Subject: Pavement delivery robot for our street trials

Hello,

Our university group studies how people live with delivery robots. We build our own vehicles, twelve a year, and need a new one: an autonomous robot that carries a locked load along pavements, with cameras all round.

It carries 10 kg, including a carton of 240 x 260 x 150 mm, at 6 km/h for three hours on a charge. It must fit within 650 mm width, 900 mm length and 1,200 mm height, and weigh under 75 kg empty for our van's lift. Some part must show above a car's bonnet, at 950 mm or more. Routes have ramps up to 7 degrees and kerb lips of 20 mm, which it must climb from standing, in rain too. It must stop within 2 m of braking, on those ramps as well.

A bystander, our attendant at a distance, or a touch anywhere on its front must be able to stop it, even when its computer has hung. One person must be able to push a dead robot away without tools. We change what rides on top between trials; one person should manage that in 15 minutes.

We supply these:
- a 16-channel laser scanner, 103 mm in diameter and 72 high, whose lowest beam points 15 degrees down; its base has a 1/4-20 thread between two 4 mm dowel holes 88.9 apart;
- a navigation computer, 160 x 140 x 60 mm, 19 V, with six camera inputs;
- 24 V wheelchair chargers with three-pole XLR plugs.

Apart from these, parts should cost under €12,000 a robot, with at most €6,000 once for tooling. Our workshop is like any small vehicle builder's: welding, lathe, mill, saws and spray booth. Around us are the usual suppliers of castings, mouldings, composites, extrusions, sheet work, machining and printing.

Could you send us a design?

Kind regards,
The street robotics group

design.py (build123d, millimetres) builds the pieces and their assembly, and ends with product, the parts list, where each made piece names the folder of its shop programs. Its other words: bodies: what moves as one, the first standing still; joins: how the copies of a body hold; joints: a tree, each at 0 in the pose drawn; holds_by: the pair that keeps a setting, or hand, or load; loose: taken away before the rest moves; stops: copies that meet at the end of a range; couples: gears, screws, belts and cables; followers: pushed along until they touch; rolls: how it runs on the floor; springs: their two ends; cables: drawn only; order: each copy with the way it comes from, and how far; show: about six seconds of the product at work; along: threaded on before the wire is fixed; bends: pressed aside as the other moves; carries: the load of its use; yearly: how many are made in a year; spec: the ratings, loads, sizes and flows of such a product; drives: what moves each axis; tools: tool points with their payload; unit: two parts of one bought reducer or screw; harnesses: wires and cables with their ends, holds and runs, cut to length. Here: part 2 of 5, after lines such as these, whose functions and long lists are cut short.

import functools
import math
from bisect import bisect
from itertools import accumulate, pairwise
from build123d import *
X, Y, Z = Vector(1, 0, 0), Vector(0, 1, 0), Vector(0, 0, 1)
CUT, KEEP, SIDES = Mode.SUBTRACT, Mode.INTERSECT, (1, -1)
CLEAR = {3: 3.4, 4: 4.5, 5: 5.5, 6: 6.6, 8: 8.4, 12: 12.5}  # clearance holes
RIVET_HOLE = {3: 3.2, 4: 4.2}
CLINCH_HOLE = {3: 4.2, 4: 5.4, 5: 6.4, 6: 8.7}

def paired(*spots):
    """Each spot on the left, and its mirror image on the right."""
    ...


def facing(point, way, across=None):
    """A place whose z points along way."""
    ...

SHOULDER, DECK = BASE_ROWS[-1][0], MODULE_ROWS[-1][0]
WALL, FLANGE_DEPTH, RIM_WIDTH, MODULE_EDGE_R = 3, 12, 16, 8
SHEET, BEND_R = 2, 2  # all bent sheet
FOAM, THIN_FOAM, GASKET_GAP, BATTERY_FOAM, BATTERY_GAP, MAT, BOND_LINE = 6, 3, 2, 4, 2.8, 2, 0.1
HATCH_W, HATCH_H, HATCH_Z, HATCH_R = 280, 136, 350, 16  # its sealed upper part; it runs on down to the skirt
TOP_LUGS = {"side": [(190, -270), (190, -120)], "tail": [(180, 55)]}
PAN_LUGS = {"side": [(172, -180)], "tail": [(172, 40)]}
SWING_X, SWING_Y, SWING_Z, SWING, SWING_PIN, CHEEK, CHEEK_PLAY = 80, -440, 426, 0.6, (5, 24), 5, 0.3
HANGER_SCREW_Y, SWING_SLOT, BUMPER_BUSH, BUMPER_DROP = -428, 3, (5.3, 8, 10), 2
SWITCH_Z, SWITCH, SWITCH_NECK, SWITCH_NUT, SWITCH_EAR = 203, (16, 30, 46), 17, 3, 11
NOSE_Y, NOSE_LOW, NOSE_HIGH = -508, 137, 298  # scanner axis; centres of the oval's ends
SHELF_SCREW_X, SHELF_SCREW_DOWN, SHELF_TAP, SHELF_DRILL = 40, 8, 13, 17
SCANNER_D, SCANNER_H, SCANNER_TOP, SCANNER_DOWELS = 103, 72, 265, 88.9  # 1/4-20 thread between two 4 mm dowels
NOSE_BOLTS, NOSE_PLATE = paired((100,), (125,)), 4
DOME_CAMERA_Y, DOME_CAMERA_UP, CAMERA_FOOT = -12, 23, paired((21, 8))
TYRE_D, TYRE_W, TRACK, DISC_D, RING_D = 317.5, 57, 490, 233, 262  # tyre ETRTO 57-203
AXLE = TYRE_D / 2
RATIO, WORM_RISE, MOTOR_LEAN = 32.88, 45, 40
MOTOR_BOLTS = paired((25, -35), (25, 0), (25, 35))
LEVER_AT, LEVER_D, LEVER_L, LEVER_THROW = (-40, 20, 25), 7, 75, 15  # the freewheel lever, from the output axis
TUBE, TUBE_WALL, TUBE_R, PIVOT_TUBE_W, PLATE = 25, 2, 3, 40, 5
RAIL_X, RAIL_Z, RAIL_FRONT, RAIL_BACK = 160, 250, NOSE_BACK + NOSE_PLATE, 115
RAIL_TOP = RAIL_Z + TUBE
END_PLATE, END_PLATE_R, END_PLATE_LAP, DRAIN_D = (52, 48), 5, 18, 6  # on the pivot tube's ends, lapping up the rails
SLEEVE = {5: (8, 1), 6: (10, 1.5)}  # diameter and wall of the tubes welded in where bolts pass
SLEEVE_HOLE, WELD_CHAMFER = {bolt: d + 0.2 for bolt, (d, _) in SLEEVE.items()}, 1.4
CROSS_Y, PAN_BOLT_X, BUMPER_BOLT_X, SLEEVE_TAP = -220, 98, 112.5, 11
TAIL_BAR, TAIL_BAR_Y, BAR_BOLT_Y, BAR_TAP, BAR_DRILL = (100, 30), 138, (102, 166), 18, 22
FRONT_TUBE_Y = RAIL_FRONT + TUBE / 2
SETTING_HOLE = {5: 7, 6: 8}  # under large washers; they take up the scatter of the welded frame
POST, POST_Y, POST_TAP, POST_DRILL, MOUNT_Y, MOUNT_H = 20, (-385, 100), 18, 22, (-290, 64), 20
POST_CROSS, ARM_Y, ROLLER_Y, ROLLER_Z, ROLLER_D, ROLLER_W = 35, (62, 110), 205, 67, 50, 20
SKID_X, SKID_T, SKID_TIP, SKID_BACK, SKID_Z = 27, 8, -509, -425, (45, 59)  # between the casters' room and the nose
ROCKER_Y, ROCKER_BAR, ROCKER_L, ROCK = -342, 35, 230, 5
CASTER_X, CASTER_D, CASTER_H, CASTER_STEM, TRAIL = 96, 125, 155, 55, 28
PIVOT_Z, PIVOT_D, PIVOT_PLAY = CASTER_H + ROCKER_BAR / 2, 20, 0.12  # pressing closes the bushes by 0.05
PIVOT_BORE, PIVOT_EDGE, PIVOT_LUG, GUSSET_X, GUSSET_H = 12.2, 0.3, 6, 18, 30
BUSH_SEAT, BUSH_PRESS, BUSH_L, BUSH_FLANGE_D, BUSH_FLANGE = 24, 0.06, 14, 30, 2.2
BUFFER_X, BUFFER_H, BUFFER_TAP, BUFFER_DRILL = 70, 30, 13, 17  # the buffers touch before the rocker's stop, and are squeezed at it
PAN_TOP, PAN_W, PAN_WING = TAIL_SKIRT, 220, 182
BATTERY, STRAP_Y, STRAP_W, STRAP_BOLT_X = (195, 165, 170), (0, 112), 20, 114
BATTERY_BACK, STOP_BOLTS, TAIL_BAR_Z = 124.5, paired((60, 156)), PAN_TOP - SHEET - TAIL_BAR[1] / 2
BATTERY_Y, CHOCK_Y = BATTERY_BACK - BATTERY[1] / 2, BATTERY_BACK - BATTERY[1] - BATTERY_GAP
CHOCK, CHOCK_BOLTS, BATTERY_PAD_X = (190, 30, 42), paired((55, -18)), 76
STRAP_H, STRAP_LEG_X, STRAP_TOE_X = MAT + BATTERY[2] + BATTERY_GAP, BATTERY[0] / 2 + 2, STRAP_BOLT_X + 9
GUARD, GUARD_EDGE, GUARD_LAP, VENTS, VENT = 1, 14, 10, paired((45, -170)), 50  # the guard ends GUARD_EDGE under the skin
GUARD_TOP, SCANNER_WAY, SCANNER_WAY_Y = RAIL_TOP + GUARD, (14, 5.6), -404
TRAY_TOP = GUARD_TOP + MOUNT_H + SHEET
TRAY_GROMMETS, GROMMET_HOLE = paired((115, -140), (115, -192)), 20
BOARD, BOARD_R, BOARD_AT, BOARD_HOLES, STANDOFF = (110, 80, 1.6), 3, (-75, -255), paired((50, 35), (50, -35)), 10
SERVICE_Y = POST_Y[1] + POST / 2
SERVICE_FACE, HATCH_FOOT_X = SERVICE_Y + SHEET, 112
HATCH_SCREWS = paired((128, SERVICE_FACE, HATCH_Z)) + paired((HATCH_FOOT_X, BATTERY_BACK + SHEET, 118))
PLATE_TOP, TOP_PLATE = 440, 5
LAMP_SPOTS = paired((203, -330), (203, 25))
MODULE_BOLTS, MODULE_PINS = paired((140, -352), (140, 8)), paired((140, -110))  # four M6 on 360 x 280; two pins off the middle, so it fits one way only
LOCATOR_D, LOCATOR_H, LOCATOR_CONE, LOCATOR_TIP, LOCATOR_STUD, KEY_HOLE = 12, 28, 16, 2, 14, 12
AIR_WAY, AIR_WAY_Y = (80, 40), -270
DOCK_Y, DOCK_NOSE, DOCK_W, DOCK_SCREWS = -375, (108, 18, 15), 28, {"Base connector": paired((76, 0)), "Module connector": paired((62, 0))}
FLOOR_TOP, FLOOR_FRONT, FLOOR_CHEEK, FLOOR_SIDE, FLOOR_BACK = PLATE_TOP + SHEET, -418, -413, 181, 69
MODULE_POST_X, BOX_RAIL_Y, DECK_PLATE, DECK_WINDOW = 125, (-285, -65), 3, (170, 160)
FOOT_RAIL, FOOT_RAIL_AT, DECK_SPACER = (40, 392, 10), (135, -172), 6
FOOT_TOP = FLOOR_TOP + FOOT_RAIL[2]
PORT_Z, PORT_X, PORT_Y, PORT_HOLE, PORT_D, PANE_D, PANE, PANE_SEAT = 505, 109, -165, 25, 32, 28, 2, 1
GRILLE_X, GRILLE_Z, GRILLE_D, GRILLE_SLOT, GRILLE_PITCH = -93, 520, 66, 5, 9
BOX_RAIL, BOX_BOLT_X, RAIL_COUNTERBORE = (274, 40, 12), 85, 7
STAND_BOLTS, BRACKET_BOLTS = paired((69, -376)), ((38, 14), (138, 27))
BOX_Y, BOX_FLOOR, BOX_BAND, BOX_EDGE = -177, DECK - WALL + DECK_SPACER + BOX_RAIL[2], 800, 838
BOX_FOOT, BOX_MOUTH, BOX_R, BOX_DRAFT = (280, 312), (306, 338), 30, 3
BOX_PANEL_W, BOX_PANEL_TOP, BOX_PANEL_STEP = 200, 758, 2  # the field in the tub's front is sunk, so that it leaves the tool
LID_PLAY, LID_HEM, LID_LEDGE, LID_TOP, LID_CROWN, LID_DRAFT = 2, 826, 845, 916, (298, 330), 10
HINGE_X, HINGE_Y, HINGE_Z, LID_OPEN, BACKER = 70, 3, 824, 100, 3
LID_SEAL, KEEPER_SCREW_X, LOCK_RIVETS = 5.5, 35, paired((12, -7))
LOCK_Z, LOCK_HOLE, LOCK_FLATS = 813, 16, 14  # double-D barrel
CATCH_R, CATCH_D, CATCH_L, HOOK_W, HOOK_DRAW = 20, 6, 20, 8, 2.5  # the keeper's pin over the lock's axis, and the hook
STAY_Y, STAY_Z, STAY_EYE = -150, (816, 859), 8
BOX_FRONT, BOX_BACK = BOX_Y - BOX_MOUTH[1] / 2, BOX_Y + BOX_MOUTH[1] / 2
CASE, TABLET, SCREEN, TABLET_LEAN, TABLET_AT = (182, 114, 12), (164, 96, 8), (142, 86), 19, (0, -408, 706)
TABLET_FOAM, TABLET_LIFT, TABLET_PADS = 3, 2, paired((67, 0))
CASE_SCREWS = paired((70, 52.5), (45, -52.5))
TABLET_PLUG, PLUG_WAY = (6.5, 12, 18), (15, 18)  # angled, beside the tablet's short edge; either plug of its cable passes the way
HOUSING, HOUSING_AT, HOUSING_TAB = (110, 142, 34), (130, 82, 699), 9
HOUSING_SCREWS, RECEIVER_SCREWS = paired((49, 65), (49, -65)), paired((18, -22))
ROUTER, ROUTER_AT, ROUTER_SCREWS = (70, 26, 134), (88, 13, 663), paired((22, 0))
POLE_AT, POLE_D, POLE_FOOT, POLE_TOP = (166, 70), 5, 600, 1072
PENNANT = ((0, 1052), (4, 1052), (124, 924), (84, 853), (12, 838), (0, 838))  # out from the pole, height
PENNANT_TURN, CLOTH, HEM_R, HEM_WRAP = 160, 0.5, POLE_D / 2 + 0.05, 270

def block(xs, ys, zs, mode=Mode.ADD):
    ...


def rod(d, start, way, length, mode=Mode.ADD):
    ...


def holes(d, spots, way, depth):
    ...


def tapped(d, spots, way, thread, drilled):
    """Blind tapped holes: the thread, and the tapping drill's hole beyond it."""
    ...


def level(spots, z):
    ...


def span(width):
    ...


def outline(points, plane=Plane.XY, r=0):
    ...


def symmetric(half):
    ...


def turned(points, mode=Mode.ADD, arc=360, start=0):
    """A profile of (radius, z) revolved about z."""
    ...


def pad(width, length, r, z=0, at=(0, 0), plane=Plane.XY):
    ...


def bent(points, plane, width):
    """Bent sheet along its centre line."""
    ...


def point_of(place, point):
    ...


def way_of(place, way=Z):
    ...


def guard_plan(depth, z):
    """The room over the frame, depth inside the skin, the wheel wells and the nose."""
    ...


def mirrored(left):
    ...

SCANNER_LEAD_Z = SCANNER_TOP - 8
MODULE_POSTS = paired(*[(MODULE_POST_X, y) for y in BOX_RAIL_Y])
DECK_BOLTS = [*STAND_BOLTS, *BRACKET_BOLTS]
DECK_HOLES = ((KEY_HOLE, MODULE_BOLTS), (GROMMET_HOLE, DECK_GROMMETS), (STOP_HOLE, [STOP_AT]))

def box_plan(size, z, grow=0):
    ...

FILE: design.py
def tub_form(depth=0):
    """The tub's outside, or what lies depth under it."""
    band = (BOX_EDGE - BOX_BAND) * math.tan(math.radians(BOX_DRAFT))
    step = band + 4
    foot, neck = Vector(0, BOX_Y - BOX_FOOT[1] / 2 + depth, BOX_FLOOR + depth), Vector(0, BOX_FRONT + step + depth, BOX_BAND - 7 + depth / 4)
    front = Plane(foot, X, X.cross(neck - foot))
    with BuildPart() as part:
        loft([box_plan(BOX_FOOT, foot.Z, -depth), box_plan(BOX_MOUTH, neck.Z, -step - depth),
              box_plan(BOX_MOUTH, BOX_BAND + depth / 4, -band - depth), box_plan(BOX_MOUTH, BOX_EDGE, -depth)], ruled=True)
        fillet(part.edges().group_by(Axis.Z)[0], 10 - depth)
        loft([pad(BOX_PANEL_W + 2 * grow, 2 * (BOX_PANEL_TOP - BOX_FLOOR - depth + grow), 10 + grow, out, plane=front)
              for out, grow in ((1, 1 + 0.4 * depth), (-BOX_PANEL_STEP, 0.4 * depth - BOX_PANEL_STEP))], ruled=True, mode=CUT)
    return part.part


BOX_BOLTS = paired(*[(BOX_BOLT_X, y) for y in BOX_RAIL_Y])
LOCK = Pos(0, BOX_FRONT, BOX_EDGE) * Rot(BOX_DRAFT, 0, 0) * facing((0, 0, LOCK_Z - BOX_EDGE), -Y, X)
CATCH = LOCK * facing((0, CATCH_R, -11), -Z)  # the tip of the keeper's pin
HINGE_AT = [Pos(side * HINGE_X, HINGE_Y, HINGE_Z) for side in SIDES]
# Where the leaves' rivets enter them, from the hinge's axis
LEAF_RISE, LEAF_DROP = 16, 28.5
LID_SLOPE = Pos(0, BOX_Y + LID_CROWN[1] / 2 - HINGE_Y, LID_LEDGE - HINGE_Z) * Rot(LID_DRAFT, 0, 0)
TUB_SLOPE = Pos(0, BOX_BACK - HINGE_Y, BOX_EDGE - HINGE_Z) * Rot(-BOX_DRAFT, 0, 0)
TUB_LEAF_HOLES = [TUB_SLOPE * facing((side * 12, 0, -LEAF_DROP), -Y) for side in SIDES]
LID_LEAF_HOLES = [LID_SLOPE * facing((side * 12, 0, LEAF_RISE), -Y) for side in SIDES]
LID_FRONT = Pos(0, BOX_Y - LID_CROWN[1] / 2, LID_LEDGE) * Rot(-LID_DRAFT, 0, 0) * facing((0, 0, 22), Y, X)  # over the lock; z points inward
KEEPER_HOLES = [LID_FRONT * Pos(side * KEEPER_SCREW_X, 0) for side in SIDES]


def make_cargo_tub():
    with BuildPart() as part:
        add(tub_form())
        add(tub_form(WALL), mode=CUT)
        holes(CLEAR[6], level(BOX_BOLTS, BOX_FLOOR), Z, WALL)
        holes(LOCK_HOLE, [point_of(LOCK, Z)], -way_of(LOCK), WALL + 2)
        holes(RIVET_HOLE[3], [point_of(LOCK, spot) for spot in level(LOCK_RIVETS, 1)], -way_of(LOCK), WALL + 2)
        with Locations(*[hinge * hole for hinge in HINGE_AT for hole in TUB_LEAF_HOLES]):
            Cylinder(RIVET_HOLE[4] / 2, 10, mode=CUT)
    return part.part


def lid_form(depth=0):
    """The lid's outside, or what lies depth under it: a skirt, a ledge, and an arched crown whose bevels widen to the back."""
    arch, bevel_r, bevel, apex = 900, 1200, 30, (142, -265, 893)
    lean = math.radians(LID_DRAFT)
    with BuildPart() as part:
        extrude(box_plan(LID_CROWN, LID_LEDGE - depth, depth * (math.tan(lean) - 1 / math.cos(lean))), 80, taper=LID_DRAFT)
        for side in SIDES:
            out = Vector(side * math.cos(math.radians(bevel)), 0, math.sin(math.radians(bevel)))
            with Locations(facing(Vector(side * apex[0], *apex[1:]) - out * bevel_r, out.cross(Y), Y)):
                Cylinder(bevel_r - depth, 800, mode=KEEP)
        back = part.faces().filter_by(GeomType.PLANE).sort_by(Axis.Y)[-1]
        fillet(back.edges().filter_by(GeomType.LINE, reverse=True), BOX_R - depth)
        rod(2 * (arch - depth), (-200, BOX_Y, LID_TOP - arch), X, 400, KEEP)
        fillet(part.faces().sort_by(Axis.Z)[-1].edges(), 8 - depth)
        extrude(box_plan(BOX_MOUTH, LID_HEM, LID_PLAY + WALL - depth), LID_LEDGE - depth - LID_HEM, taper=BOX_DRAFT)
        ledge = part.faces().filter_by(Plane.XY).sort_by(Axis.Z)[1]
        fillet(ledge.outer_wire().edges(), 5 - depth)
    return part.part


def make_cargo_lid():
    with BuildPart() as part:
        add(lid_form())
        add(lid_form(WALL), mode=CUT)
        with Locations(*[hinge * hole for hinge in HINGE_AT for hole in LID_LEAF_HOLES], *KEEPER_HOLES):
            Cylinder(RIVET_HOLE[4] / 2, 10, mode=CUT)
    return part.part


def make_lid_seal():
    """Hollow sponge profile, which the tub's edge presses by 1.5 with 40 N in all"""
    with BuildPart() as hollow:
        extrude(box_plan(BOX_MOUTH, 1, -1.5), LID_SEAL - 2)
        extrude(box_plan(BOX_MOUTH, 1, -7.5), LID_SEAL - 2, mode=CUT)
    with BuildPart() as part:
        extrude(box_plan(BOX_MOUTH, 0, -0.5), LID_SEAL)
        extrude(box_plan(BOX_MOUTH, 0, -8.5), LID_SEAL, mode=CUT)
        add(hollow.part, mode=CUT)
    return part.part


def make_lock_keeper():
    """Screwed inside the lid between large washers. Its steel pin stands over the lock's axis, so a pull on the lid doesn't turn the hook"""
    lean = math.radians(LID_DRAFT)
    wall = [(BOX_Y - LID_CROWN[1] / 2 + WALL / math.cos(lean) + up * math.tan(lean), LID_LEDGE + up) for up in (7, 38)]
    back, pin = BOX_FRONT + 34, CATCH.position
    with BuildPart() as part:
        extrude(outline([*wall, (back - 12, wall[1][1]), (back, wall[0][1])], Plane.YZ), 25, both=True)
        block(span(20), (back - 12, back), (pin.Z - 7, wall[0][1]))
        extrude(pad(2 * KEEPER_SCREW_X + 18, 22, 4, WALL, plane=Plane(LID_FRONT)), WALL)
        holes(CLEAR[4], [hole.position for hole in KEEPER_HOLES], way_of(LID_FRONT), 10)
        holes(CATCH_D + BOND_LINE, [pin], way_of(CATCH), CATCH_L)
    return part.part


def stay_place(half_width, z_there, lean, z, side):
    """Inside a side wall that leans outward by lean; its z points into the box."""
    slope = math.tan(math.radians(lean))
    x = half_width + (z - z_there) * slope - WALL * math.hypot(1, slope) - BOND_LINE
    return facing((side * x, STAY_Y, z), (-side, 0, slope), Y)


STAY_EYES = [stay_place(*wall, side) for wall in ((BOX_MOUTH[0] / 2, BOX_EDGE, BOX_DRAFT, STAY_Z[0]), (LID_CROWN[0] / 2, LID_LEDGE, -LID_DRAFT, STAY_Z[1])) for side in SIDES]


def make_stay_eye():
    """Bonded in tub and lid; the stay cords are knotted through it"""
    with BuildPart() as part:
        extrude(pad(36, 20, 4), WALL)
        extrude(pad(14, STAY_EYE + 6, 3, at=(0, STAY_EYE / 2 + 3), plane=Plane.YZ), 3, both=True)
        holes(4.5, [(-3, 0, STAY_EYE)], X, 6)
    return part.part


# ---------------------------------------------------------------- fittings on the deck

TABLET_PLACE = Pos(*TABLET_AT) * Rot(90 - TABLET_LEAN, 0, 0)  # the back of the case; z looks out of the screen
HOUSING_PLACE = facing(HOUSING_AT, Y, -X)


def plug_way(plane=Plane.XY):
    return pad(*PLUG_WAY, 1, at=((TABLET[0] - PLUG_WAY[0]) / 2 + TABLET_PLUG[0] + 0.5, 0), plane=plane)


def make_tablet_case():
    with BuildPart() as part:
        extrude(pad(*CASE[:2], 11), CASE[2])
        fillet(part.edges().group_by(Axis.Z)[-1], 3)
        extrude(pad(TABLET[0] + 1, TABLET[1] + 1, 6), TABLET_LIFT + TABLET[2], mode=CUT)
        extrude(pad(*SCREEN, 2), CASE[2], mode=CUT)
        extrude(pad(5, 20, 2.4, at=(78, 0)), CASE[2], mode=CUT)  # home key
        holes(4, [(-78, 28, 0)], Z, CASE[2])  # the tablet's camera
        holes(2.3, level(CASE_SCREWS, 0), Z, 8.5)
        extrude(plug_way(), TABLET_LIFT + TABLET[2], mode=CUT)
        extrude(pad(76, 4, 1.5, at=(0, -CASE[1] / 2)), CASE[2], mode=CUT)  # recess along the lower edge
    return part.part


def make_tablet_pad():
    """Foam, which holds the tablet against the case's frame"""
    with BuildPart() as part:
        extrude(pad(10, 80, 2), TABLET_FOAM)
    return part.part


def make_tablet_stand():
    """The case's back, on two feet with a gusset each."""
    heel, toe = STAND_BOLTS[0][1] + 40, TABLET_AT[1] - 17
    low, high = (point_of(TABLET_PLACE, (0, up, -1)) for up in (-54, -10))
    with BuildPart() as part:
        extrude(pad(*CASE[:2], 11, plane=Plane(TABLET_PLACE)), -WALL)
        for side in SIDES:
            extrude(pad(28, heel - toe, 4, DECK, (side * 71, (heel + toe) / 2)), 4)
            gusset = [(toe + 2, DECK + 1), (low.Y, low.Z), (high.Y, high.Z), (toe + 32, DECK + 20), (heel - 34, DECK + 15), (heel - 2, DECK + 1)]
            extrude(outline(gusset, Plane.YZ.offset(side * 79)), 3, both=True)
        holes(CLEAR[4], level(STAND_BOLTS, DECK), Z, 4)
        holes(3.2, [point_of(TABLET_PLACE, spot) for spot in CASE_SCREWS], -way_of(TABLET_PLACE), WALL)
        extrude(plug_way(Plane(TABLET_PLACE)), -WALL, mode=CUT)
    return part.part


def make_tail_bracket():
    """Carries the router, the radio housing and the pennant's socket behind the box."""
    top, back = ROUTER_AT[2], HOUSING_AT[1]
    under_router = [(ROUTER_AT[0] + x, ROUTER_AT[1] + y, DECK) for x, y in ROUTER_SCREWS]
    with BuildPart() as part:
        extrude(outline([(28, -8), (160, -8), (176, 58), (176, back), (100, back), (80, 30), (28, 30)], Plane.XY.offset(DECK), 4), top - DECK, dir=Z)
        extrude(outline([(97, 40), (152, 40), (152, 66), (107, 66)], Plane.XY.offset(DECK), 5), top - DECK, dir=Z, mode=CUT)
        block((104, 156), (back - HOUSING_TAB, back), (top, top + 24))
        rod(16, (*POLE_AT, POLE_FOOT - 4), Z, top - POLE_FOOT + 4)
        holes(POLE_D + 0.2, [(*POLE_AT, POLE_FOOT)], Z, 100)
        holes(4.2, [(*POLE_AT, (DECK + top) / 2)], X, 10)
        holes(5, [(POLE_AT[0] + 10, POLE_AT[1], (DECK + top) / 2)], -X, 6)  # insert of the set screw
        holes(CLEAR[4], level(BRACKET_BOLTS, DECK) + under_router, Z, top - DECK)
        holes(9, level(BRACKET_BOLTS, DECK + 4), Z, top - DECK)
        holes(9, under_router, Z, top - DECK - 4)
        holes(CLEAR[4], [point_of(HOUSING_PLACE, spot) for spot in RECEIVER_SCREWS], -Y, HOUSING_TAB)
        holes(KEY_HOLE + 7, level(MODULE_BOLTS[1:2], DECK), Z, top - DECK)
    return part.part


RECEIVER, RECEIVER_UP = (84, 100, 24), 18  # the stop receiver in its housing
AERIALS = ((14, 68, 16), (-24, 68, 16))
RECEIVER_SOCKET = (RECEIVER[0] / 2, 20, 15)


def make_radio_housing():
    width, height, depth = HOUSING
    with BuildPart() as part:
        extrude(pad(width, height, 6), depth)
        fillet(part.edges().group_by(Axis.Z)[0], 2)
        extrude(pad(width - 5, height - 5, 3.5, WALL), depth, mode=CUT)
        for spot in level(HOUSING_SCREWS, WALL):
            rod(9, spot, Z, depth - WALL)
        holes(2.3, level(HOUSING_SCREWS, depth), -Z, 9)
        holes(CLEAR[4], level(RECEIVER_SCREWS, 0), Z, WALL)
        extrude(pad(48, 54, 3, at=(8, 18)), WALL, mode=CUT)  # shows the receiver's face
        holes(11, AERIALS, Y, 10)
        holes(18, [RECEIVER_SOCKET], X, 20)
        holes(5, paired((30, -height / 2, depth / 2)), Y, WALL)  # drains
    return part.part


def make_radio_cover():
    with BuildPart() as part:
        extrude(pad(*HOUSING[:2], 6), WALL)
        chamfer(part.edges().group_by(Axis.Z)[-1], 1)
        holes(3.2, level(HOUSING_SCREWS, 0), Z, WALL)
    return part.part


def make_flag_pole():
    with BuildPart() as part:
        rod(POLE_D, (0, 0, 0), Z, POLE_TOP - POLE_FOOT)
    return part.part


def make_pole_cap():
    with BuildPart() as part:
        rod(9, (0, 0, -14), Z, 20)
        fillet(part.edges().sort_by(Axis.Z)[-1], 4)
        holes(POLE_D + 0.2, [(0, 0, 0)], -Z, 14)
    return part.part


def make_pennant():
    """Hangs limp; its hem is wrapped round the pole."""
    r, top, bottom = HEM_R, PENNANT[0][1], PENNANT[-1][1]
    with BuildPart() as part:
        extrude(outline(PENNANT, Plane.XZ.offset(r)), CLOTH, dir=-Y)
        turned([(r, bottom), (r + CLOTH, bottom), (r + CLOTH, top), (r, top)], arc=HEM_WRAP)
    return part.part


# ---------------------------------------------------------------- frame and rocker

# Sleeves in the tubes: the bolt, the place on the tube's axis, and the way through
RAIL_SLEEVES = [(6, Y * y, Z) for y in POST_Y] + [(5, Y * y, Z) for y in MOUNT_Y]
CROSS_SLEEVES = [(6, X * side * PAN_BOLT_X, Z) for side in SIDES]
FRONT_SLEEVES = [(6, X * x, Y) for x, in NOSE_BOLTS] + [(6, X * side * BUMPER_BOLT_X, Z) for side in SIDES]
INNER_SPAN, OUTER_SPAN = 2 * RAIL_X - TUBE, 2 * RAIL_X + TUBE
TAIL_SPAN = INNER_SPAN - 2 * PLATE
BASE_POST, MODULE_POST = PLATE_TOP - TOP_PLATE - GUARD_TOP, DECK - WALL - DECK_PLATE - FOOT_TOP


def tube(plane, length, width=TUBE):
    extrude(pad(width, TUBE, TUBE_R, plane=plane), length)
    extrude(pad(width - 2 * TUBE_WALL, TUBE - 2 * TUBE_WALL, TUBE_R - TUBE_WALL, plane=plane), length, mode=CUT)


def sleeve_seats(sleeves):
    for bolt, at, way in sleeves:
        r = SLEEVE_HOLE[bolt] / 2
        with Locations(*[facing(at + way * side * TUBE / 2, way * side) for side in SIDES]):
            CounterSinkHole(r, r + WELD_CHAMFER, TUBE / 2, counter_sink_angle=90)


def make_frame_rail():
    with BuildPart() as part:
        tube(Plane.ZX.offset(RAIL_FRONT), RAIL_BACK - RAIL_FRONT)
        sleeve_seats(RAIL_SLEEVES)
    return part.part


def make_cross_tube():
    with BuildPart() as part:
        tube(Plane.YZ.offset(-INNER_SPAN / 2), INNER_SPAN)
        sleeve_seats(CROSS_SLEEVES)
    return part.part


def make_front_tube():
    with BuildPart() as part:
        tube(Plane.YZ.offset(-OUTER_SPAN / 2), OUTER_SPAN)
        sleeve_seats(FRONT_SLEEVES)
    return part.part


def make_pivot_tube():
    with BuildPart() as part:
        tube(Plane.YZ.offset(-OUTER_SPAN / 2), OUTER_SPAN, PIVOT_TUBE_W)
    return part.part


def make_pivot_end_plate():
    """Keeps the pivot tube's end square, and leads its twist into the rail. The hole vents and drains the tube"""
    top = TUBE / 2 + END_PLATE_LAP
    with BuildPart() as part:
        extrude(pad(*END_PLATE, END_PLATE_R, at=(0, top - END_PLATE[1] / 2)), PLATE)
        holes(DRAIN_D, [(0, TUBE_WALL + (DRAIN_D - TUBE) / 2, 0)], Z, PLATE)
    return part.part


def bar_ends(side):
    return [(side * TAIL_SPAN / 2, y, TAIL_BAR_Z) for y in BAR_BOLT_Y]


def make_tail_bar():
    """Ties the anti-tip arms together, carries the battery's end of the pan and takes a jack.
    It is solid, to keep two thirds of the weight on the driven and braked wheels."""
    top = PAN_TOP - SHEET
    with BuildPart() as part:
        with Locations((0, TAIL_BAR_Y, TAIL_BAR_Z)):
            Box(TAIL_SPAN, *TAIL_BAR)
        holes(CLEAR[5], level(TAIL_BOLTS, top), -Z, TAIL_BAR[1])
        tapped(5, level(STOP_BOLTS, top), -Z, SHELF_TAP, SHELF_DRILL)
        for side in SIDES:
            tapped(8, bar_ends(side), X * -side, BAR_TAP, BAR_DRILL)
    return part.part


def make_anti_tip_arm():
    """Comes down from a rail and reaches back under the skirt; its x is the robot's y, its y the height."""
    (front, back), top, low, end = ARM_Y, RAIL_TOP - 7, ROLLER_Z - 13, ROLLER_Y + 13
    with BuildPart() as part:
        extrude(outline([(front, top), (front, low + 26), (front + 18, low), (end, low), (end, PAN_TOP - SHEET), (back, PAN_TOP - SHEET), (back, top)], r=8), PLATE, dir=Z)
        holes(CLEAR[8], [(ROLLER_Y, ROLLER_Z, 0), *[(y, TAIL_BAR_Z, 0) for y in BAR_BOLT_Y]], Z, PLATE)
    return part.part


def make_skid():
    """Two under the front tube catch the robot when a push tips it over its casters; x is the robot's y, y the height."""
    (low, high), front, top = SKID_Z, RAIL_FRONT + 2, RAIL_Z - TUBE
    with BuildPart() as part:
        extrude(outline([(SKID_TIP, low), (SKID_BACK, low), (SKID_BACK, top - 20), (SKID_BACK + 9, top), (front, top),
                         (front, high + 5), (front - 5, high), (SKID_TIP, high)]), SKID_T, dir=Z)
        fillet(part.edges().filter_by(Axis.Z).group_by(Axis.X)[0], 6)
    return part.part


def sleeve(bolt):
    d, wall = SLEEVE[bolt]
    with BuildPart() as part:
        rod(d, (0, 0, 0), Z, TUBE)
        holes(d - 2 * wall, [(0, 0, 0)], Z, TUBE)
    return part.part


def make_small_sleeve():
    return sleeve(5)


def make_large_sleeve():
    return sleeve(6)


def make_tapped_sleeve():
    with BuildPart() as part:
        rod(SLEEVE[6][0], (0, 0, 0), Z, TUBE)
        tapped(5, [(0, 0, 0)], Z, SLEEVE_TAP, TUBE)
        tapped(5, [(0, 0, TUBE)], -Z, SLEEVE_TAP, TUBE)
    return part.part


def make_pivot_lug():
    top = RAIL_Z - 9 - PIVOT_Z
    with BuildPart() as part:
        extrude(outline(symmetric([(17, -18), (30, 12), (30, top)]), r=5), PIVOT_LUG, dir=Z)
        holes(PIVOT_BORE, [(0, 0, 0)], Z, PIVOT_LUG)
    return part.part


def make_pivot_gusset():
    """Two close the lugs to a box under the tube. A kerb's 3.3 kN then bends the lugs' free 22 mm to 105 MPa."""
    half, snipe = PIVOT_TUBE_W / 2, 4
    with BuildPart() as part:
        extrude(outline(symmetric([(half, -GUSSET_H), (half, -snipe), (half - snipe, 0)])), PIVOT_LUG, dir=Z)
    return part.part


def make_motor_plate():
    with BuildPart() as part:
        extrude(pad(74, 96, 6), PLATE)
        holes(CLEAR[6], level(MOTOR_BOLTS, 0), Z, PLATE)
    return part.part


def make_rocker_beam():
    half = ROCKER_BAR / 2
    with BuildPart() as part:
        Box(ROCKER_L, ROCKER_BAR, ROCKER_BAR)
        holes(BUSH_SEAT, [(0, -half, 0)], Y, ROCKER_BAR)
        holes(CLEAR[12], paired((CASTER_X, 0, half)), -Z, ROCKER_BAR)
        tapped(6, paired((BUFFER_X, 0, half)), -Z, BUFFER_TAP, BUFFER_DRILL)
    return part.part


def make_pivot_bush():
    bore, seat, flange = PIVOT_D / 2, (BUSH_SEAT + BUSH_PRESS) / 2, BUSH_FLANGE_D / 2
    with BuildPart() as part:
        turned([(bore, -BUSH_L), (seat - 0.5, -BUSH_L), (seat, 1 - BUSH_L), (seat, 0), (flange, 0), (flange, BUSH_FLANGE), (bore, BUSH_FLANGE)])
        turned([(seat - 0.3, -1.5), (flange, -1.5), (flange, 0), (seat - 0.3, 0)], CUT)  # relief
    return part.part


def make_pivot_sleeve():
    """The rocker's journal. The M12 bolt clamps it between the lugs with 55 N m (120 MPa on its ends), and the bushes keep 0.3 of end play a side."""
    r, bore = (PIVOT_D - PIVOT_PLAY) / 2, PIVOT_BORE / 2
    with BuildPart() as part:
        turned([(bore, 0), (r, 0), (r, PIVOT_TUBE_W - PIVOT_EDGE), (r - PIVOT_EDGE, PIVOT_TUBE_W), (bore, PIVOT_TUBE_W)])
    return part.part


def make_locating_pin():
    r = LOCATOR_D / 2 - 0.1
    with BuildPart() as part:
        turned([(0, LOCATOR_H), (LOCATOR_TIP / 2, LOCATOR_H), (r, LOCATOR_H - LOCATOR_CONE), (r, 0), (1.9, 0), (1.9, -2), (2.5, -2),
                (2.5, 0.6 - LOCATOR_STUD), (1.9, -LOCATOR_STUD), (0, -LOCATOR_STUD)])
    return part.part


def post(length):
    with BuildPart() as part:
        block(span(POST), span(POST), (0, length))
        tapped(6, [(0, 0, 0)], Z, POST_TAP, POST_DRILL)
        tapped(6, [(0, 0, length)], -Z, POST_TAP, POST_DRILL)
    return part.part


POST_CROSS_HOLES = [(0, POST / 2, z) for z in (POST_CROSS, BASE_POST - POST_CROSS)]


def make_base_post():
    """The service panel is screwed to the cross holes of the rear pair."""
    with BuildPart() as part:
        add(post(BASE_POST))
        holes(5, POST_CROSS_HOLES, -Y, POST)
    return part.part


def make_module_post():
    return post(MODULE_POST)


FOOT_RAIL_HOLES = [(d, (x - FOOT_RAIL_AT[0], y - FOOT_RAIL_AT[1], FOOT_RAIL[2]))
                   for d, spots in ((CLEAR[6], MODULE_POSTS + MODULE_BOLTS), (LOCATOR_D + 3, MODULE_PINS)) for x, y in spots if x > 0]


def make_foot_rail():
    """Takes the moments of two posts to two of the module's bolts. The right one is the left one turned over."""
    width, length, height = FOOT_RAIL
    with BuildPart() as part:
        block(span(width), span(length), (0, height))
        for d, at in FOOT_RAIL_HOLES:
            holes(d, [at], -Z, height)
    return part.part


def make_deck_spacer():
    """Bedded in a hole of the shell, so that the rail's screw clamps metal only."""
    return make_ring(CLEAR[6], POST, DECK_SPACER)


def make_box_rail():
    length, width, height = BOX_RAIL
    with BuildPart() as part:
        block(span(length), span(width), (0, height))
        holes(CLEAR[6], paired((MODULE_POST_X, 0, height)), -Z, height)
        holes(11, paired((MODULE_POST_X, 0, height)), -Z, RAIL_COUNTERBORE)
        holes(6, paired((BOX_BOLT_X, 0, height)), -Z, height)
    return part.part


# ---------------------------------------------------------------- where the electric units sit

EAR, EAR_T = 7, 3
# Units with two ears: size, and where they stand on the electronics tray or the module's floor
UNIT_SIZE = {"Contactor": (45, 45, 30), "Motor driver": (100, 70, 32), "Safety relay": (56, 36, 70),
             "Computer converter": (74, 60, 32), "Scanner converter": (60, 44, 24), "Scanner interface": (70, 44, 28),
             "Computer": (160, 140, 60), "Inertial unit": (36, 30, 18), "USB hub": (64, 44, 24)}
TRAY_AT = {name: [Pos(x, y, TRAY_TOP) for x, y in spots] for name, spots in {
    "Contactor": [(70, -25), (-10, -25)], "Motor driver": [(0, -155)], "Safety relay": [(-105, -35)],
    "Computer converter": [(100, -255)], "Scanner converter": [(105, -322)], "Scanner interface": [(-10, -322)]}.items()}
FLOOR_AT = {"Computer": [Pos(0, PORT_Y, FLOOR_TOP)], "Inertial unit": [Pos(-16, -2, FLOOR_TOP)], "USB hub": [Pos(52, 22, FLOOR_TOP)]}
# Units behind a sheet: the hole or window that they look through, their M3 screws, and their places (z looks through the sheet)
PANEL_CUT = {"Camera": (19, [(11, 11), (-11, -11)]), "Speaker": (58, paired((27, 27), (27, -27))),
             **dict.fromkeys(("Fan", "Module fan"), (56, paired((25, 25), (25, -25)))),
             "Main breaker": (23, [(0, 19), (0, -19)]), "Fuse box": ((28, 60), paired((21, 27), (21, -27))), "Reset button": (16.2, []),
             "Charge socket": (24, [(9.5, -12), (-9.5, 12)])}  # XLR D size: 19 x 24
WELLS = {"Main breaker": 47, "Charge socket": 40, "Reset button": 28}  # in the rear hatch
NOSE_CAMERA = facing((0, NOSE_Y + DOME_CAMERA_Y, NOSE_HIGH + DOME_CAMERA_UP), -Y, X)
PANEL_AT = {
    "Camera": [facing((0, FLOOR_FRONT, PORT_Z), -Y, X), facing((PORT_X, FLOOR_CHEEK, PORT_Z), -Y, X), facing((FLOOR_SIDE, PORT_Y, PORT_Z), X, Y),
               facing((-FLOOR_SIDE, PORT_Y, PORT_Z), -X, -Y), facing((0, FLOOR_BACK, PORT_Z), Y, -X), NOSE_CAMERA],
    "Speaker": [facing((GRILLE_X, FLOOR_FRONT, GRILLE_Z), -Y, X)],
    "Fan": [facing((-36, SERVICE_Y, HATCH_Z), Y, Z)], "Module fan": [facing((-62, -52, FLOOR_TOP), -Z, X)],
    **{name: [facing((x, SERVICE_Y, HATCH_Z + up), Y, -X)]
       for name, x, up in (("Main breaker", 92, 0), ("Fuse box", 30, 0), ("Charge socket", -96, -25), ("Reset button", -96, 28))}}
DOCK_LEADS = {"stop": -52, "serial": -36, "net": -14, "camera": 20, "power": 50}
# Each unit's sockets, studs and leads: kind, place, the way out, and the row of pins or the stud's axis
SOCKETS = {
    "Battery": {"power": ("XT90", (40, BATTERY[1] / 2 + 10, 115), X, Z), "charge": ("XT30", (-40, BATTERY[1] / 2 + 10, 115), -X, Z),
                "gauge": ("M8 4", (-40, BATTERY[1] / 2 + 10, 142), -X, Z)},
    "Main breaker": {"line": ("ring M6", (0, -15, -46), -Y, -Z), "load": ("ring M6", (0, 15, -46), -X, -Z)},
    "Fuse box": {"plus in": ("ring M6", (-14, 41, -22), -X, Y), "minus in": ("ring M6", (-14, -41, -22), -X, -Y),
                 "plus on": ("ring M6", (14, 41, -22), -Z, Y), "minus on": ("ring M6", (14, -41, -22), -Z, -Y),
                 "branches": ("Mini-Fit 2x3", (-14, -5, -32), -Z, X), "service": ("Mini-Fit 2x2", (14, 0, -32), -Z, X)},
    "Contactor": {"in": ("ring M6", (13, 0, 36), X, Z), "out": ("ring M6", (-13, 0, 36), -X, Z), "coil": ("JST XH 4", (-8, 17, 30), Z, X)},
    "Motor driver": {"plus": ("ferrule", (-23, 35, 20), Y, X), "minus": ("ferrule", (30, 35, 20), Y, X), "enable": ("JST PH 2", (-42, 35, 22), Y, X),
                     "left": ("ferrule", (50, 15, 22), X, Y), "right": ("ferrule", (-50, 15, 22), -X, Y),
                     "left encoder": ("JST XH 4", (50, -24, 22), X, Y), "right encoder": ("JST XH 4", (-50, -24, 22), -X, Y),
                     "serial": ("JST PH 4", (-35, -35, 24), -Y, X)},
    "Safety relay": {"board": ("JST PH 3", (-28, 0, 30), -X, Y), "supply": ("pluggable 3.81 2", (14, 18, 23), Y, X), "coils": ("JST XH 6", (28, 0, 56), X, Y),
                     "loop": ("pluggable 3.81 6", (10, 0, 70), Z, X), "start": ("JST XH 2", (-12, 18, 52), Y, X), "enable": ("JST PH 2", (6, -18, 22), -Y, X),
                     "left brake": ("ferrule", (18, -18, 50), -Y, X), "right brake": ("ferrule", (-18, -18, 22), -Y, X)},
    "Base connector": {name: ("SMA" if name == "camera" else "lead", (x, 0, -20), -Z, Y) for name, x in DOCK_LEADS.items()},
    "Module connector": {name: ("lead", (x, DOCK_W / 2, 16), Y, Z) for name, x in {**DOCK_LEADS, "hub": 61}.items()},
    "Bumper switch": {"lead": ("lead", (0, SWITCH[1] / 2, 9 - SWITCH[2]), Y, X)},
    "Reset button": {"lead": ("lead", (0, 0, -26), -Z, X)},
    "Computer converter": {"in": ("JST VH 2", (37, 0, 16), X, Y), "out": ("lead", (-37, 0, 18), -X, Y)},

    "Scanner converter": {"in": ("JST VH 2", (30, 0, 14), X, Y), "out": ("lead", (-30, 0, 15), -X, Y)},
    "Scanner interface": {"power": ("pluggable 3.81 2", (35, 0, 15), X, Y), "scanner": ("JST PH 8", (10, -22, 14), -Y, X), "net": ("RJ45", (0, 0, 28), Z, X)},
    "Computer": {"camera 1": ("SMA", (0, -70, 44), -Y, X), "camera 2": ("SMA", (68, -70, 44), -Y, X), "camera 3": ("SMA", (80, 0, 48), X, Y),
                 "camera 4": ("SMA", (-80, 0, 48), -X, Y), "camera 5": ("SMA", (0, 70, 44), Y, X), "camera 6": ("SMA", (20, -70, 20), -Y, X),
                 "net": ("RJ45", (-14, -70, 22), -Y, X), "power": ("barrel", (55, -70, 20), -Y, X), "serial": ("JST XH 3", (-48, -70, 20), -Y, X),
                 "speaker": ("JST PH 2", (-66, -70, 44), -Y, X),
                 "hub": ("USB-A", (34, 70, 12), Y, X), "inertial": ("USB-A", (-30, 70, 48), Y, X), "fan": ("JST PH 2", (-20, 70, 20), Y, X)},
    "USB hub": {"host": ("USB-B", (-18, -22, 12), -Y, X), "power": ("pluggable 3.81 2", (22, -22, 12), -Y, X),
                "router": ("USB-A", (-18, 0, 24), Z, X), "tablet": ("USB-A", (18, 0, 24), Z, X)},
    "Inertial unit": {"usb": ("USB-C", (0, 0, 18), Z, X)},
    "Camera": {"video": ("SMA", (0, 0, -20), -Z, X)},
    "Speaker": {"lead": ("lead", (0, -22, -10), -Z, X)},
    **dict.fromkeys(("Fan", "Module fan"), {"lead": ("lead", (30, 0, -12), X, Y)}),
    "Charge socket": {"cups": ("solder", (0, 0, -24), -Z, X)},
    "Motor": {"lead": ("lead", (0, -140, 47), Z, Y)},
    "Encoder": {"lead": ("lead", (0, -199, 26), Z, Y)},
    "Scanner body": {"lead": ("lead", (0, SCANNER_D / 2 + 4, SCANNER_LEAD_Z - SCANNER_TOP), Y, X)},
    "Ground sensor": {"bus": ("lead", (0, 0, 0), Z, X)},
    "Lamp": {"lead": ("lead", (0, 0, 0), -Z, Y)},
    "Stop contacts": {"terminals": ("ferrule", (0, 0, -42), -Z, X)},
    "Stop receiver": {"loop": ("M8 6", RECEIVER_SOCKET, X, Y)},
    "Router": {"usb": ("USB-C", (-ROUTER[0] / 2, 4, 70), -X, Z)},
    "Tablet": {"usb": ("USB-C", (TABLET[0] / 2, 0, TABLET[2] / 2), X, Y)}}
SOCKET_SIZE = {"XT90": (19, 7.5, 10), "XT30": (10.5, 5.5, 6), "RJ45": (11.9, 7, 13), "USB-A": (13.2, 5.8, 12), "USB-C": (9, 3.3, 6.5), "SMA": (8.5, None, 3.5), "barrel": (6.4, None, 9.5),
               "M8 4": (7, None, 7), "M8 6": (7, None, 7), "USB-B": (8.5, 7.8, 9.5), "Mini-Fit 2x3": (14.5, 10, 9), "Mini-Fit 2x2": (10.5, 10, 9), "JST VH 2": (8.5, 9, 7),
               "JST XH 2": (8, 6, 5), "JST XH 3": (10.5, 6, 5), "JST XH 4": (13, 6, 5), "JST XH 6": (18, 6, 5),
               "JST PH 2": (6.5, 5, 4.5), "JST PH 3": (8.5, 5, 4.5), "JST PH 4": (10.5, 5, 4.5), "JST PH 8": (18.5, 5, 4.5),
               "pluggable 3.81 2": (9, 11.5, 6), "pluggable 3.81 6": (24, 11.5, 6)}


def ears(name):
    width, length, _ = UNIT_SIZE[name]
    return [(0, side * (length / 2 + EAR)) if name == "Contactor" else (side * (width / 2 + EAR), 0) for side in SIDES]


def ear_points(table):
    return [point_of(place, ear) for name, places in table.items() for place in places for ear in ears(name)]


def panel_holes(name, places):
    opening, screws = PANEL_CUT[name]
    for place in places:
        if isinstance(opening, tuple):
            extrude(pad(*opening, 3, plane=Plane(place)), SHEET, mode=CUT)
        else:
            holes(opening, [place.position], way_of(place), SHEET)
        for spot in screws:
            holes(CLEAR[3], [point_of(place, spot)], way_of(place), SHEET)


def panel_screws(name, places):
    return [place * Pos(x, y, SHEET) for place in places for x, y in PANEL_CUT[name][1]]


ON_SERVICE_PANEL = [(name, PANEL_AT[name]) for name in ("Fan", "Main breaker", "Charge socket", "Fuse box", "Reset button")]
ON_MODULE_FLOOR = [("Camera", PANEL_AT["Camera"][:5]), ("Speaker", PANEL_AT["Speaker"]), ("Module fan", PANEL_AT["Module fan"])]
PAN_BOLTS, BUMPER_BOLTS, MOUNTS, BASE_POSTS = (paired(*[(x, y) for y in ys]) for x, ys in (
    (PAN_BOLT_X, [CROSS_Y]), (BUMPER_BOLT_X, [FRONT_TUBE_Y]), (RAIL_X, MOUNT_Y), (RAIL_X, POST_Y)))
SERVICE_BOLTS = paired(*[(RAIL_X, GUARD_TOP + z) for *_, z in POST_CROSS_HOLES])  # x, z
STRAP_BOLTS, TAIL_BOLTS = paired((STRAP_BOLT_X, STRAP_Y[0])) + [(x, CHOCK_Y + y) for x, y in CHOCK_BOLTS], paired((STRAP_BOLT_X, STRAP_Y[1]))
# Split grommets in the splash guard: the bundle that they close on, and their places
GUARD_SEALS = {"Motor grommet": (8.5, TRAY_GROMMETS[::2]), "Signal grommet": (3.2, [*TRAY_GROMMETS[1::2], (-50, -402)]),
               "Sensor grommet": (4, [*paired((132, -400)), (-112, 46)]), "Battery grommet": (11.5, [(124, 76)]), "Charge grommet": (6.2, [(-126, 76)])}
BOARD_POSTS = [(BOARD_AT[0] + x, BOARD_AT[1] + y) for x, y in BOARD_HOLES]
TOP_SCREWS, PAN_SCREWS = (paired(*[spot for spots in lugs.values() for spot in spots]) for lugs in (TOP_LUGS, PAN_LUGS))
HANGER_SCREWS = paired((SWING_X, HANGER_SCREW_Y))


# ---------------------------------------------------------------- sheet metal

def make_floor_pan():
    """Hangs from the cross tube and lies on the tail bar; the battery slides out of it backward.
    Its wings shield the gearboxes and hold the shell's hem."""
    low, high = PAN_TOP - SHEET / 2, RAIL_Z - SHEET / 2
    front, ear, tail = CROSS_Y + TUBE / 2 + BEND_R + SHEET / 2, PAN_LUGS["tail"][0][1] + 12, STRAP_TOE_X + 5
    wing = [(PAN_WING, front + 12), (PAN_WING, ear), (tail, ear), (tail, BATTERY_BACK - 1)]
    with BuildPart() as part:
        bent([(CROSS_Y - TUBE / 2, high), (front, high), (front, low), (0, low)], Plane.YZ, PAN_W)
        extrude(outline(symmetric(wing), Plane.XY.offset(PAN_TOP), 8), SHEET, dir=-Z)
        holes(SETTING_HOLE[5], level(PAN_BOLTS, RAIL_Z), -Z, SHEET)
        holes(CLEAR[5], level(STRAP_BOLTS + TAIL_BOLTS + PAN_SCREWS, PAN_TOP), -Z, SHEET)
        holes(10, paired((60, -130, PAN_TOP)), -Z, SHEET)  # drains
    return part.part


def make_splash_guard():
    """Lies on the frame, under the posts and the tray's mounts, and shuts the electronics off from the road.
    The fan's air leaves by its two filtered vents, over the pan."""
    with BuildPart() as part:
        extrude(guard_plan(GUARD_EDGE, 0), GUARD, dir=Z)
        extrude(pad(20, 2 * (SCANNER_WAY_Y + 14 - RAIL_FRONT), 6, at=(0, RAIL_FRONT)), GUARD, mode=CUT)  # for the scanner's cable
        for at in VENTS:
            extrude(pad(VENT, VENT, 6, at=at), GUARD, mode=CUT)
        for d, spots in ((SETTING_HOLE[6], BASE_POSTS), (SETTING_HOLE[5], MOUNTS), *[(GROMMET_HOLE, spots) for _, spots in GUARD_SEALS.values()]):
            holes(d, level(spots, 0), Z, GUARD)
    return part.part


def make_guard_seal():
    """A foam lip on the guard's edge, which meets the shell all round. Its tongue closes round the scanner's cable."""
    with BuildPart() as part:
        extrude(guard_plan(WALL - 0.5, 0), THIN_FOAM, dir=Z)
        extrude(guard_plan(GUARD_EDGE + GUARD_LAP, 0), THIN_FOAM, dir=Z, mode=CUT)
        extrude(pad(40, 48, 6, at=(0, SCANNER_WAY_Y)), THIN_FOAM)
        with BuildSketch():
            with Locations((0, SCANNER_WAY_Y)):
                SlotOverall(*SCANNER_WAY, rotation=90)
        extrude(amount=THIN_FOAM, mode=CUT)
    return part.part


def make_battery_strap():
    with BuildPart() as part:
        bent(symmetric([(STRAP_TOE_X, SHEET / 2), (STRAP_LEG_X, SHEET / 2), (STRAP_LEG_X, STRAP_H + SHEET / 2)]), Plane.XZ, STRAP_W)
        holes(CLINCH_HOLE[5], paired((STRAP_BOLT_X, 0, 0)), Z, SHEET)
    return part.part


def make_battery_chock():
    """The battery is pushed forward against its pads."""
    width, foot, height = CHOCK
    with BuildPart() as part:
        bent([(-foot, SHEET / 2), (-SHEET / 2, SHEET / 2), (-SHEET / 2, height)], Plane.YZ, width)
        holes(CLINCH_HOLE[5], level(CHOCK_BOLTS, 0), Z, SHEET)
    return part.part


def make_battery_stop():
    """Screwed onto the tail bar behind the battery, it also holds the hatch's foot."""
    y, z = BATTERY_BACK + SHEET / 2, PAN_TOP - SHEET / 2
    with BuildPart() as part:
        bent([(STOP_BOLTS[0][1] + 10, z), (y, z), (y, HATCH_SCREWS[-1][2] + 10)], Plane.YZ, 2 * HATCH_FOOT_X + 20)
        holes(CLEAR[5], level(STOP_BOLTS, PAN_TOP), -Z, SHEET)
        holes(CLINCH_HOLE[4], HATCH_SCREWS[2:], -Y, SHEET)
    return part.part


def make_battery_mat():
    """Keeps the pack's case off the steel."""
    with BuildPart() as part:
        extrude(pad(BATTERY[0] - 2, BATTERY[1] - 2, 6), MAT)
    return part.part


def make_battery_pad():
    """Foam, pressed between the battery and what holds it."""
    with BuildPart() as part:
        extrude(pad(STRAP_W, STRAP_W, 2), BATTERY_FOAM)
    return part.part


def make_electronics_tray():
    edge = symmetric([(185, -350), (185, 78), (146, 78), (146, 30)])
    with BuildPart() as part:
        extrude(outline(edge, Plane.XY.offset(TRAY_TOP), 8), SHEET, dir=-Z)
        holes(CLINCH_HOLE[4], ear_points(TRAY_AT), -Z, SHEET)
        for d, spots in ((CLEAR[5], MOUNTS), (GROMMET_HOLE, TRAY_GROMMETS), (CLINCH_HOLE[3], BOARD_POSTS)):
            holes(d, level(spots, TRAY_TOP), -Z, SHEET)
    return part.part


def make_service_panel():
    """Screwed to the rear posts, over the battery's way out."""
    with BuildPart() as part:
        extrude(pad(2 * RAIL_X + POST, HATCH_H + 8, 6, -SERVICE_FACE, (0, HATCH_Z), Plane.XZ), SHEET)
        holes(SETTING_HOLE[5], [(x, SERVICE_Y, z) for x, z in SERVICE_BOLTS], Y, SHEET)
        holes(CLINCH_HOLE[4], HATCH_SCREWS[:2], -Y, SHEET)
        for name, places in ON_SERVICE_PANEL:
            panel_holes(name, places)
    return part.part


def make_top_plate():
    """Ties the posts together, holds the panels and lamps, and is the face for the module."""
    with BuildPart() as part:
        with BuildSketch():
            with Locations((0, -166)):
                Rectangle(430, 568)
            fillet(vertices().group_by(Axis.Y)[0], 115)
            fillet(vertices().group_by(Axis.Y)[-1], 75)
            with Locations((0, -154)):
                RectangleRounded(210, 382, 15, mode=CUT)
            with Locations((0, DOCK_Y)):
                RectangleRounded(DOCK_NOSE[0] + 26, DOCK_NOSE[1] + 3, 3, mode=CUT)
                with Locations(*DOCK_SCREWS["Base connector"]):
                    Circle(CLEAR[4] / 2, mode=CUT)
            with Locations(*[(x + math.copysign(10, x), y) for x, y in LAMP_SPOTS]):
                SlotCenterToCenter(20, 10, mode=CUT)  # the lamps' leads are laid in from the edge
        extrude(amount=-TOP_PLATE)
        for d, spots in ((CLEAR[6], BASE_POSTS), (CLEAR[5], TOP_SCREWS + HANGER_SCREWS), (CLINCH_HOLE[6], MODULE_BOLTS), (5.2, MODULE_PINS), (14, MODULE_POSTS)):
            holes(d, level(spots, 0), -Z, TOP_PLATE)
    return part.part


def make_module_floor():
    """Its five upturned tabs carry the cameras and the speaker."""
    z, root, top = FLOOR_TOP - SHEET / 2, 6, PORT_Z + 18
    half = [(128, FLOOR_CHEEK + root), (FLOOR_SIDE - root, -340), (FLOOR_SIDE - root, 20), (140, FLOOR_BACK - root)]
    with BuildPart() as part:
        extrude(outline(symmetric(half), Plane.XY.offset(FLOOR_TOP)), SHEET, dir=-Z)
        for y, up, left, right in ((FLOOR_FRONT, GRILLE_Z + 35, -half[0][0], 30), (FLOOR_CHEEK, top, 2 * PORT_X - half[0][0], half[0][0])):
            bent([(0, z), (y - SHEET / 2, z), (y - SHEET / 2, up)], Plane.YZ.offset((left + right) / 2), right - left)
        bent([(0, z), (FLOOR_BACK + SHEET / 2, z), (FLOOR_BACK + SHEET / 2, top)], Plane.YZ, 50)
        bent(symmetric([(FLOOR_SIDE + SHEET / 2, top), (FLOOR_SIDE + SHEET / 2, z)]), Plane.XZ.offset(-PORT_Y), 50)
        extrude(pad(DOCK_NOSE[0] + 3, DOCK_NOSE[1] + 3, 4, PLATE_TOP, (0, DOCK_Y)), SHEET, mode=CUT)
        for d, name in ((10, "Base connector"), (CLEAR[4], "Module connector")):
            holes(d, [(x, DOCK_Y, FLOOR_TOP) for x, _ in DOCK_SCREWS[name]], -Z, SHEET)
        holes(CLEAR[6], level(MODULE_BOLTS + MODULE_POSTS, FLOOR_TOP), -Z, SHEET)
        with BuildSketch(Plane.XY.offset(PLATE_TOP)):
            with Locations((0, AIR_WAY_Y)):
                SlotOverall(*AIR_WAY)
            with Locations(MODULE_PINS[0]):
                Circle(LOCATOR_D / 2 + 0.05)
            with Locations(MODULE_PINS[1]):
                SlotCenterToCenter(3, LOCATOR_D + 0.1)
        extrude(amount=SHEET, mode=CUT)
        holes(CLINCH_HOLE[4], ear_points(FLOOR_AT), -Z, SHEET)
        for name, places in ON_MODULE_FLOOR:
            panel_holes(name, places)
    return part.part


def make_deck_plate():
    """Bonded under the module shell's top; it takes the load of all that stands there."""
    with BuildPart() as part:
        extrude(pad(320, 430, 30, at=(0, -177)), -DECK_PLATE)
        extrude(pad(*DECK_WINDOW, 20, at=(0, sum(BOX_RAIL_Y) / 2)), -DECK_PLATE, mode=CUT)
        for d, spots in (*DECK_HOLES, (CLINCH_HOLE[4], DECK_BOLTS), (CLEAR[6], MODULE_POSTS)):
            holes(d, level(spots, 0), -Z, DECK_PLATE)
    return part.part


def make_hinge_backer():
    with BuildPart() as part:
        extrude(pad(46, 17, 3), BACKER)
        holes(RIVET_HOLE[4], paired((12, 0, 0)), Z, BACKER)
    return part.part


def lock_barrel(play=0):
    with BuildSketch() as sketch:
        Circle((LOCK_HOLE + play) / 2)
        Rectangle(LOCK_FLATS + play, 2 * LOCK_HOLE, mode=KEEP)
    return sketch.sketch


def make_lock_backer():
    """Riveted inside the tub; its flats keep the lock from turning."""
    with BuildPart() as part:
        extrude(pad(56, 23, 3), SHEET)
        extrude(lock_barrel(0.3), SHEET, mode=CUT)
        holes(RIVET_HOLE[3], level(LOCK_RIVETS, 0), Z, SHEET)
    return part.part


def make_lock_cam():
    """A hook: its 8 degree ramp draws the lid onto the seal, and it ends on an arc about the lock's axis."""
    seat = CATCH_R + CATCH_D / 2
    rim = seat + HOOK_W

    def polar(r, turn):
        return (X * r).rotate(Axis.Z, turn)

    with BuildPart() as part:
        with BuildSketch():
            with BuildLine():
                rest = RadiusArc(polar(seat, 106), polar(seat, 82), seat)
                ramp = ThreePointArc(rest @ 1, polar(seat + HOOK_DRAW / 2, 60), polar(seat + HOOK_DRAW, 38))
                tip = ThreePointArc(ramp @ 1, polar((seat + HOOK_DRAW + rim) / 2, 34), polar(rim, 38))
                back = RadiusArc(tip @ 1, polar(rim, 140), -rim)
                Polyline(back @ 1, (-7, -5), (0, 0), (-7, 10), rest @ 0)
            make_face()
        extrude(amount=SHEET, dir=Z)
        rod(19, (0, 0, 0), Z, SHEET)
        extrude(pad(7.2, 7.2, 0.3), SHEET, mode=CUT)
    return part.part


# ---------------------------------------------------------------- bought: drive and wheels

def make_gearbox_left():
    """Cast case about the output axis, with its mounting pad and motor flange"""
    top = RAIL_Z - PLATE - AXLE
    with BuildPart() as part:
        rod(100, (-35, 0, 0), X, 70)
        fillet(part.edges().filter_by(GeomType.CIRCLE), 6)
        block(span(48), (-50, 46), (10, top - 4))
        extrude(pad(68, 88, 6, top), -18)
        rod(80, (0, -55, WORM_RISE), Y, 9)
        rod(52, (0, 0, 0), X, 54)
        rod(8.1, LEVER_AT, X, 16, CUT)
        rod(76, (-16, 0, 0), X, 32, CUT)
        rod(38, (-32, 0, 0), X, 80, CUT)
        holes(42, [(-30, 0, 0), (36, 0, 0)], X, 12)
        rod(20.2, (0, 0, 0), X, 60, CUT)
        rod(23, (0, -55, WORM_RISE), Y, 97, CUT)
        rod(26, (0, 32, WORM_RISE), Y, 8, CUT)
        holes(6, level(MOTOR_BOLTS, top), -Z, 14)
    return part.part


def make_gearbox_right():
    return mirrored(make_gearbox_left())


def make_freewheel_lever():
    """Its spindle draws the gearbox's clutch, and a detent holds it at both ends"""
    with BuildPart() as part:
        turned([(0, -4), (7, -4), (7, 4.9), (4, 4.9), (4, 15), (0, 15)])
        rod(LEVER_D, (0, 0, 0), Y, LEVER_L)
    return part.part


def make_output_shaft():
    """With its gear wheel"""
    with BuildPart() as part:
        turned([(0, -30), (9.98, -30), (9.98, -17.9), (12.5, -17.9), (12.5, -9), (35, -9), (35, 9), (12.5, 9), (12.5, 35.9),
                (9.98, 35.9), (9.98, 56), (8.48, 56), (8.48, 99.5), (7.5, 100.5), (0, 100.5)])
        block((5, 10), span(5.97), (58, 98), CUT)  # keyway 6 P9
        holes(8, [(0, 0, 100.5)], -Z, 22)
    return part.part


def make_armature():
    """Worm, windings, commutator and brake disc on one shaft"""
    with BuildPart() as part:
        for d, y, length in ((9.96, 40, 242), (19, 20, 40), (14, 31.9, 186.8), (54, -68, 62), (26, -134, 16), (56, -167, 4)):
            rod(d, (0, y, 0), -Y, length)
    return part.part


def make_motor():
    with BuildPart() as part:
        rod(80, (0, -55, 0), -Y, 110)
        rod(16, (0, -140, 30), Z, 17)
        for d, length in ((56, 98), (26, 108), (12, 110)):
            rod(d, (0, -55, 0), -Y, length, CUT)
    return part.part


def make_brake():
    with BuildPart() as part:
        rod(74, (0, -165, 0), -Y, 27)
        fillet(part.edges().sort_by(Axis.Y)[0], 5)
        rod(58, (0, -165, 0), -Y, 6.3, CUT)
        rod(12, (0, -165, 0), -Y, 27, CUT)
    return part.part


def make_encoder():
    with BuildPart() as part:
        rod(44, (0, -192, 0), -Y, 14)
        rod(9, (0, -199, 15), Z, 11)
        rod(11, (0, -192, 0), -Y, 11, CUT)
    return part.part


def make_ring(bore, outside, width):
    """A ball bearing or a washer."""
    with BuildPart() as part:
        rod(outside, (0, 0, 0), Z, width)
        holes(bore, [(0, 0, 0)], Z, width)
    return part.part


def make_key():
    with BuildPart() as part:
        block((5, 11), span(6), (58, 98))
    return part.part


def make_wheel_rim():
    """203 mm bead seat and a keyed hub; z points outward."""
    with BuildPart() as part:
        turned([(8.5, -28.5), (9, -29), (19, -29), (22, 8), (97, 8), (97, -21), (108, -21), (108, -18), (101.5, -18), (101.5, 18),
                (108, 18), (108, 21), (97, 21), (97, 13), (22, 13), (20, 16), (8.5, 16)])
        for turn in range(0, 360, 60):
            turned([(36, 7), (82, 7), (82, 14), (36, 14)], CUT, 36, turn - 18)
        block((0, 11.3), span(6.04), (-30, 17), CUT)
    return part.part


def make_tyre():
    half = TYRE_W / 2
    with BuildPart() as part:
        with BuildSketch(Plane.XZ) as sketch:
            Polygon((101.5, -18), (108, -18), (108, -22), (116, -half), (AXLE, -half), (AXLE, half), (116, half), (108, 22), (108, 18), (101.5, 18), align=None)
            fillet(sketch.vertices().group_by(Axis.X)[-1], 20)
        revolve(axis=Axis.Z)
        for z in (-13, -5, 5, 13):
            turned([(AXLE - 2 - abs(z) / 10, z - 1), (AXLE + 1, z - 1), (AXLE + 1, z + 1), (AXLE - 2 - abs(z) / 10, z + 1)], CUT)
    return part.part


def make_caster_stem():
    with BuildPart() as part:
        turned([(0, CASTER_STEM), (5, CASTER_STEM), (6, CASTER_STEM - 1), (6, 0), (24, 0), (28, -4), (28, -8), (8, -8), (8, -18.2), (14, -18.2), (14, -21), (0, -21)])
    return part.part


def make_caster_fork():
    drop = CASTER_D / 2 - CASTER_H
    with BuildPart() as part:
        rod(60, (0, 0, -18.1), Z, 10)
        for x in (19.2, -22.2):
            extrude(outline([(-19, -12), (19, -12), (TRAIL + 12, drop + 20), (TRAIL + 12, drop - 12), (TRAIL - 10, drop - 12)], Plane.YZ.offset(x), 4), 3, dir=X)
        rod(12, (-25, TRAIL, drop), X, 50)
        holes(16.1, [(0, 0, 0)], -Z, 20)
    return part.part


def make_caster_wheel():
    with BuildPart() as part:
        Cylinder(CASTER_D / 2, 32)
        fillet(part.edges().filter_by(GeomType.CIRCLE), 11)
        for side in SIDES:
            turned([(16, side * 17), (18, side * 5), (42, side * 5), (44, side * 17)], CUT)
        Cylinder(14, 38)
        Cylinder(6.04, 38, mode=CUT)
    return part.part


def make_roller_axle():
    """Its collar bears on the arm at z = 0."""
    end = ROLLER_W + 2.4
    with BuildPart() as part:
        turned([(0, -17), (3.2, -17), (4, -16), (4, 0), (8, 0), (8, 2), (5, 2), (5, end), (0, end)])
        extrude(hexagon(13, end), 5)
    return part.part


def make_anti_tip_roller():
    with BuildPart() as part:
        rod(ROLLER_D, (0, 0, 2.2), Z, ROLLER_W)
        fillet(part.edges().filter_by(GeomType.CIRCLE), 5)
        holes(10.1, [(0, 0, 0)], Z, 2 * ROLLER_W)
    return part.part


def make_buffer():
    with BuildPart() as part:
        rod(25, (0, 0, 0), Z, BUFFER_H)
        rod(6, (0, 0, 0), -Z, 10)
    return part.part


def make_rubber_mount():
    with BuildPart() as part:
        rod(19, (0, 0, 0), Z, MOUNT_H)
        holes(5, [(0, 0, 0), (0, 0, MOUNT_H - 8)], Z, 8)
    return part.part


# ---------------------------------------------------------------- bought: electrics

def sockets(name):
    for kind, at, out, row in SOCKETS[name].values():
        at = Vector(at)
        if kind.startswith("ring"):
            rod(16, at, -row, 7)
            rod(6, at, row, 10)
        elif kind in SOCKET_SIZE:
            width, height, depth = SOCKET_SIZE[kind]
            with Locations(facing(at, out, row)):
                if height:
                    Box(width, height, 2 * depth, mode=CUT)
                else:
                    Cylinder(width / 2, 2 * depth, mode=CUT)
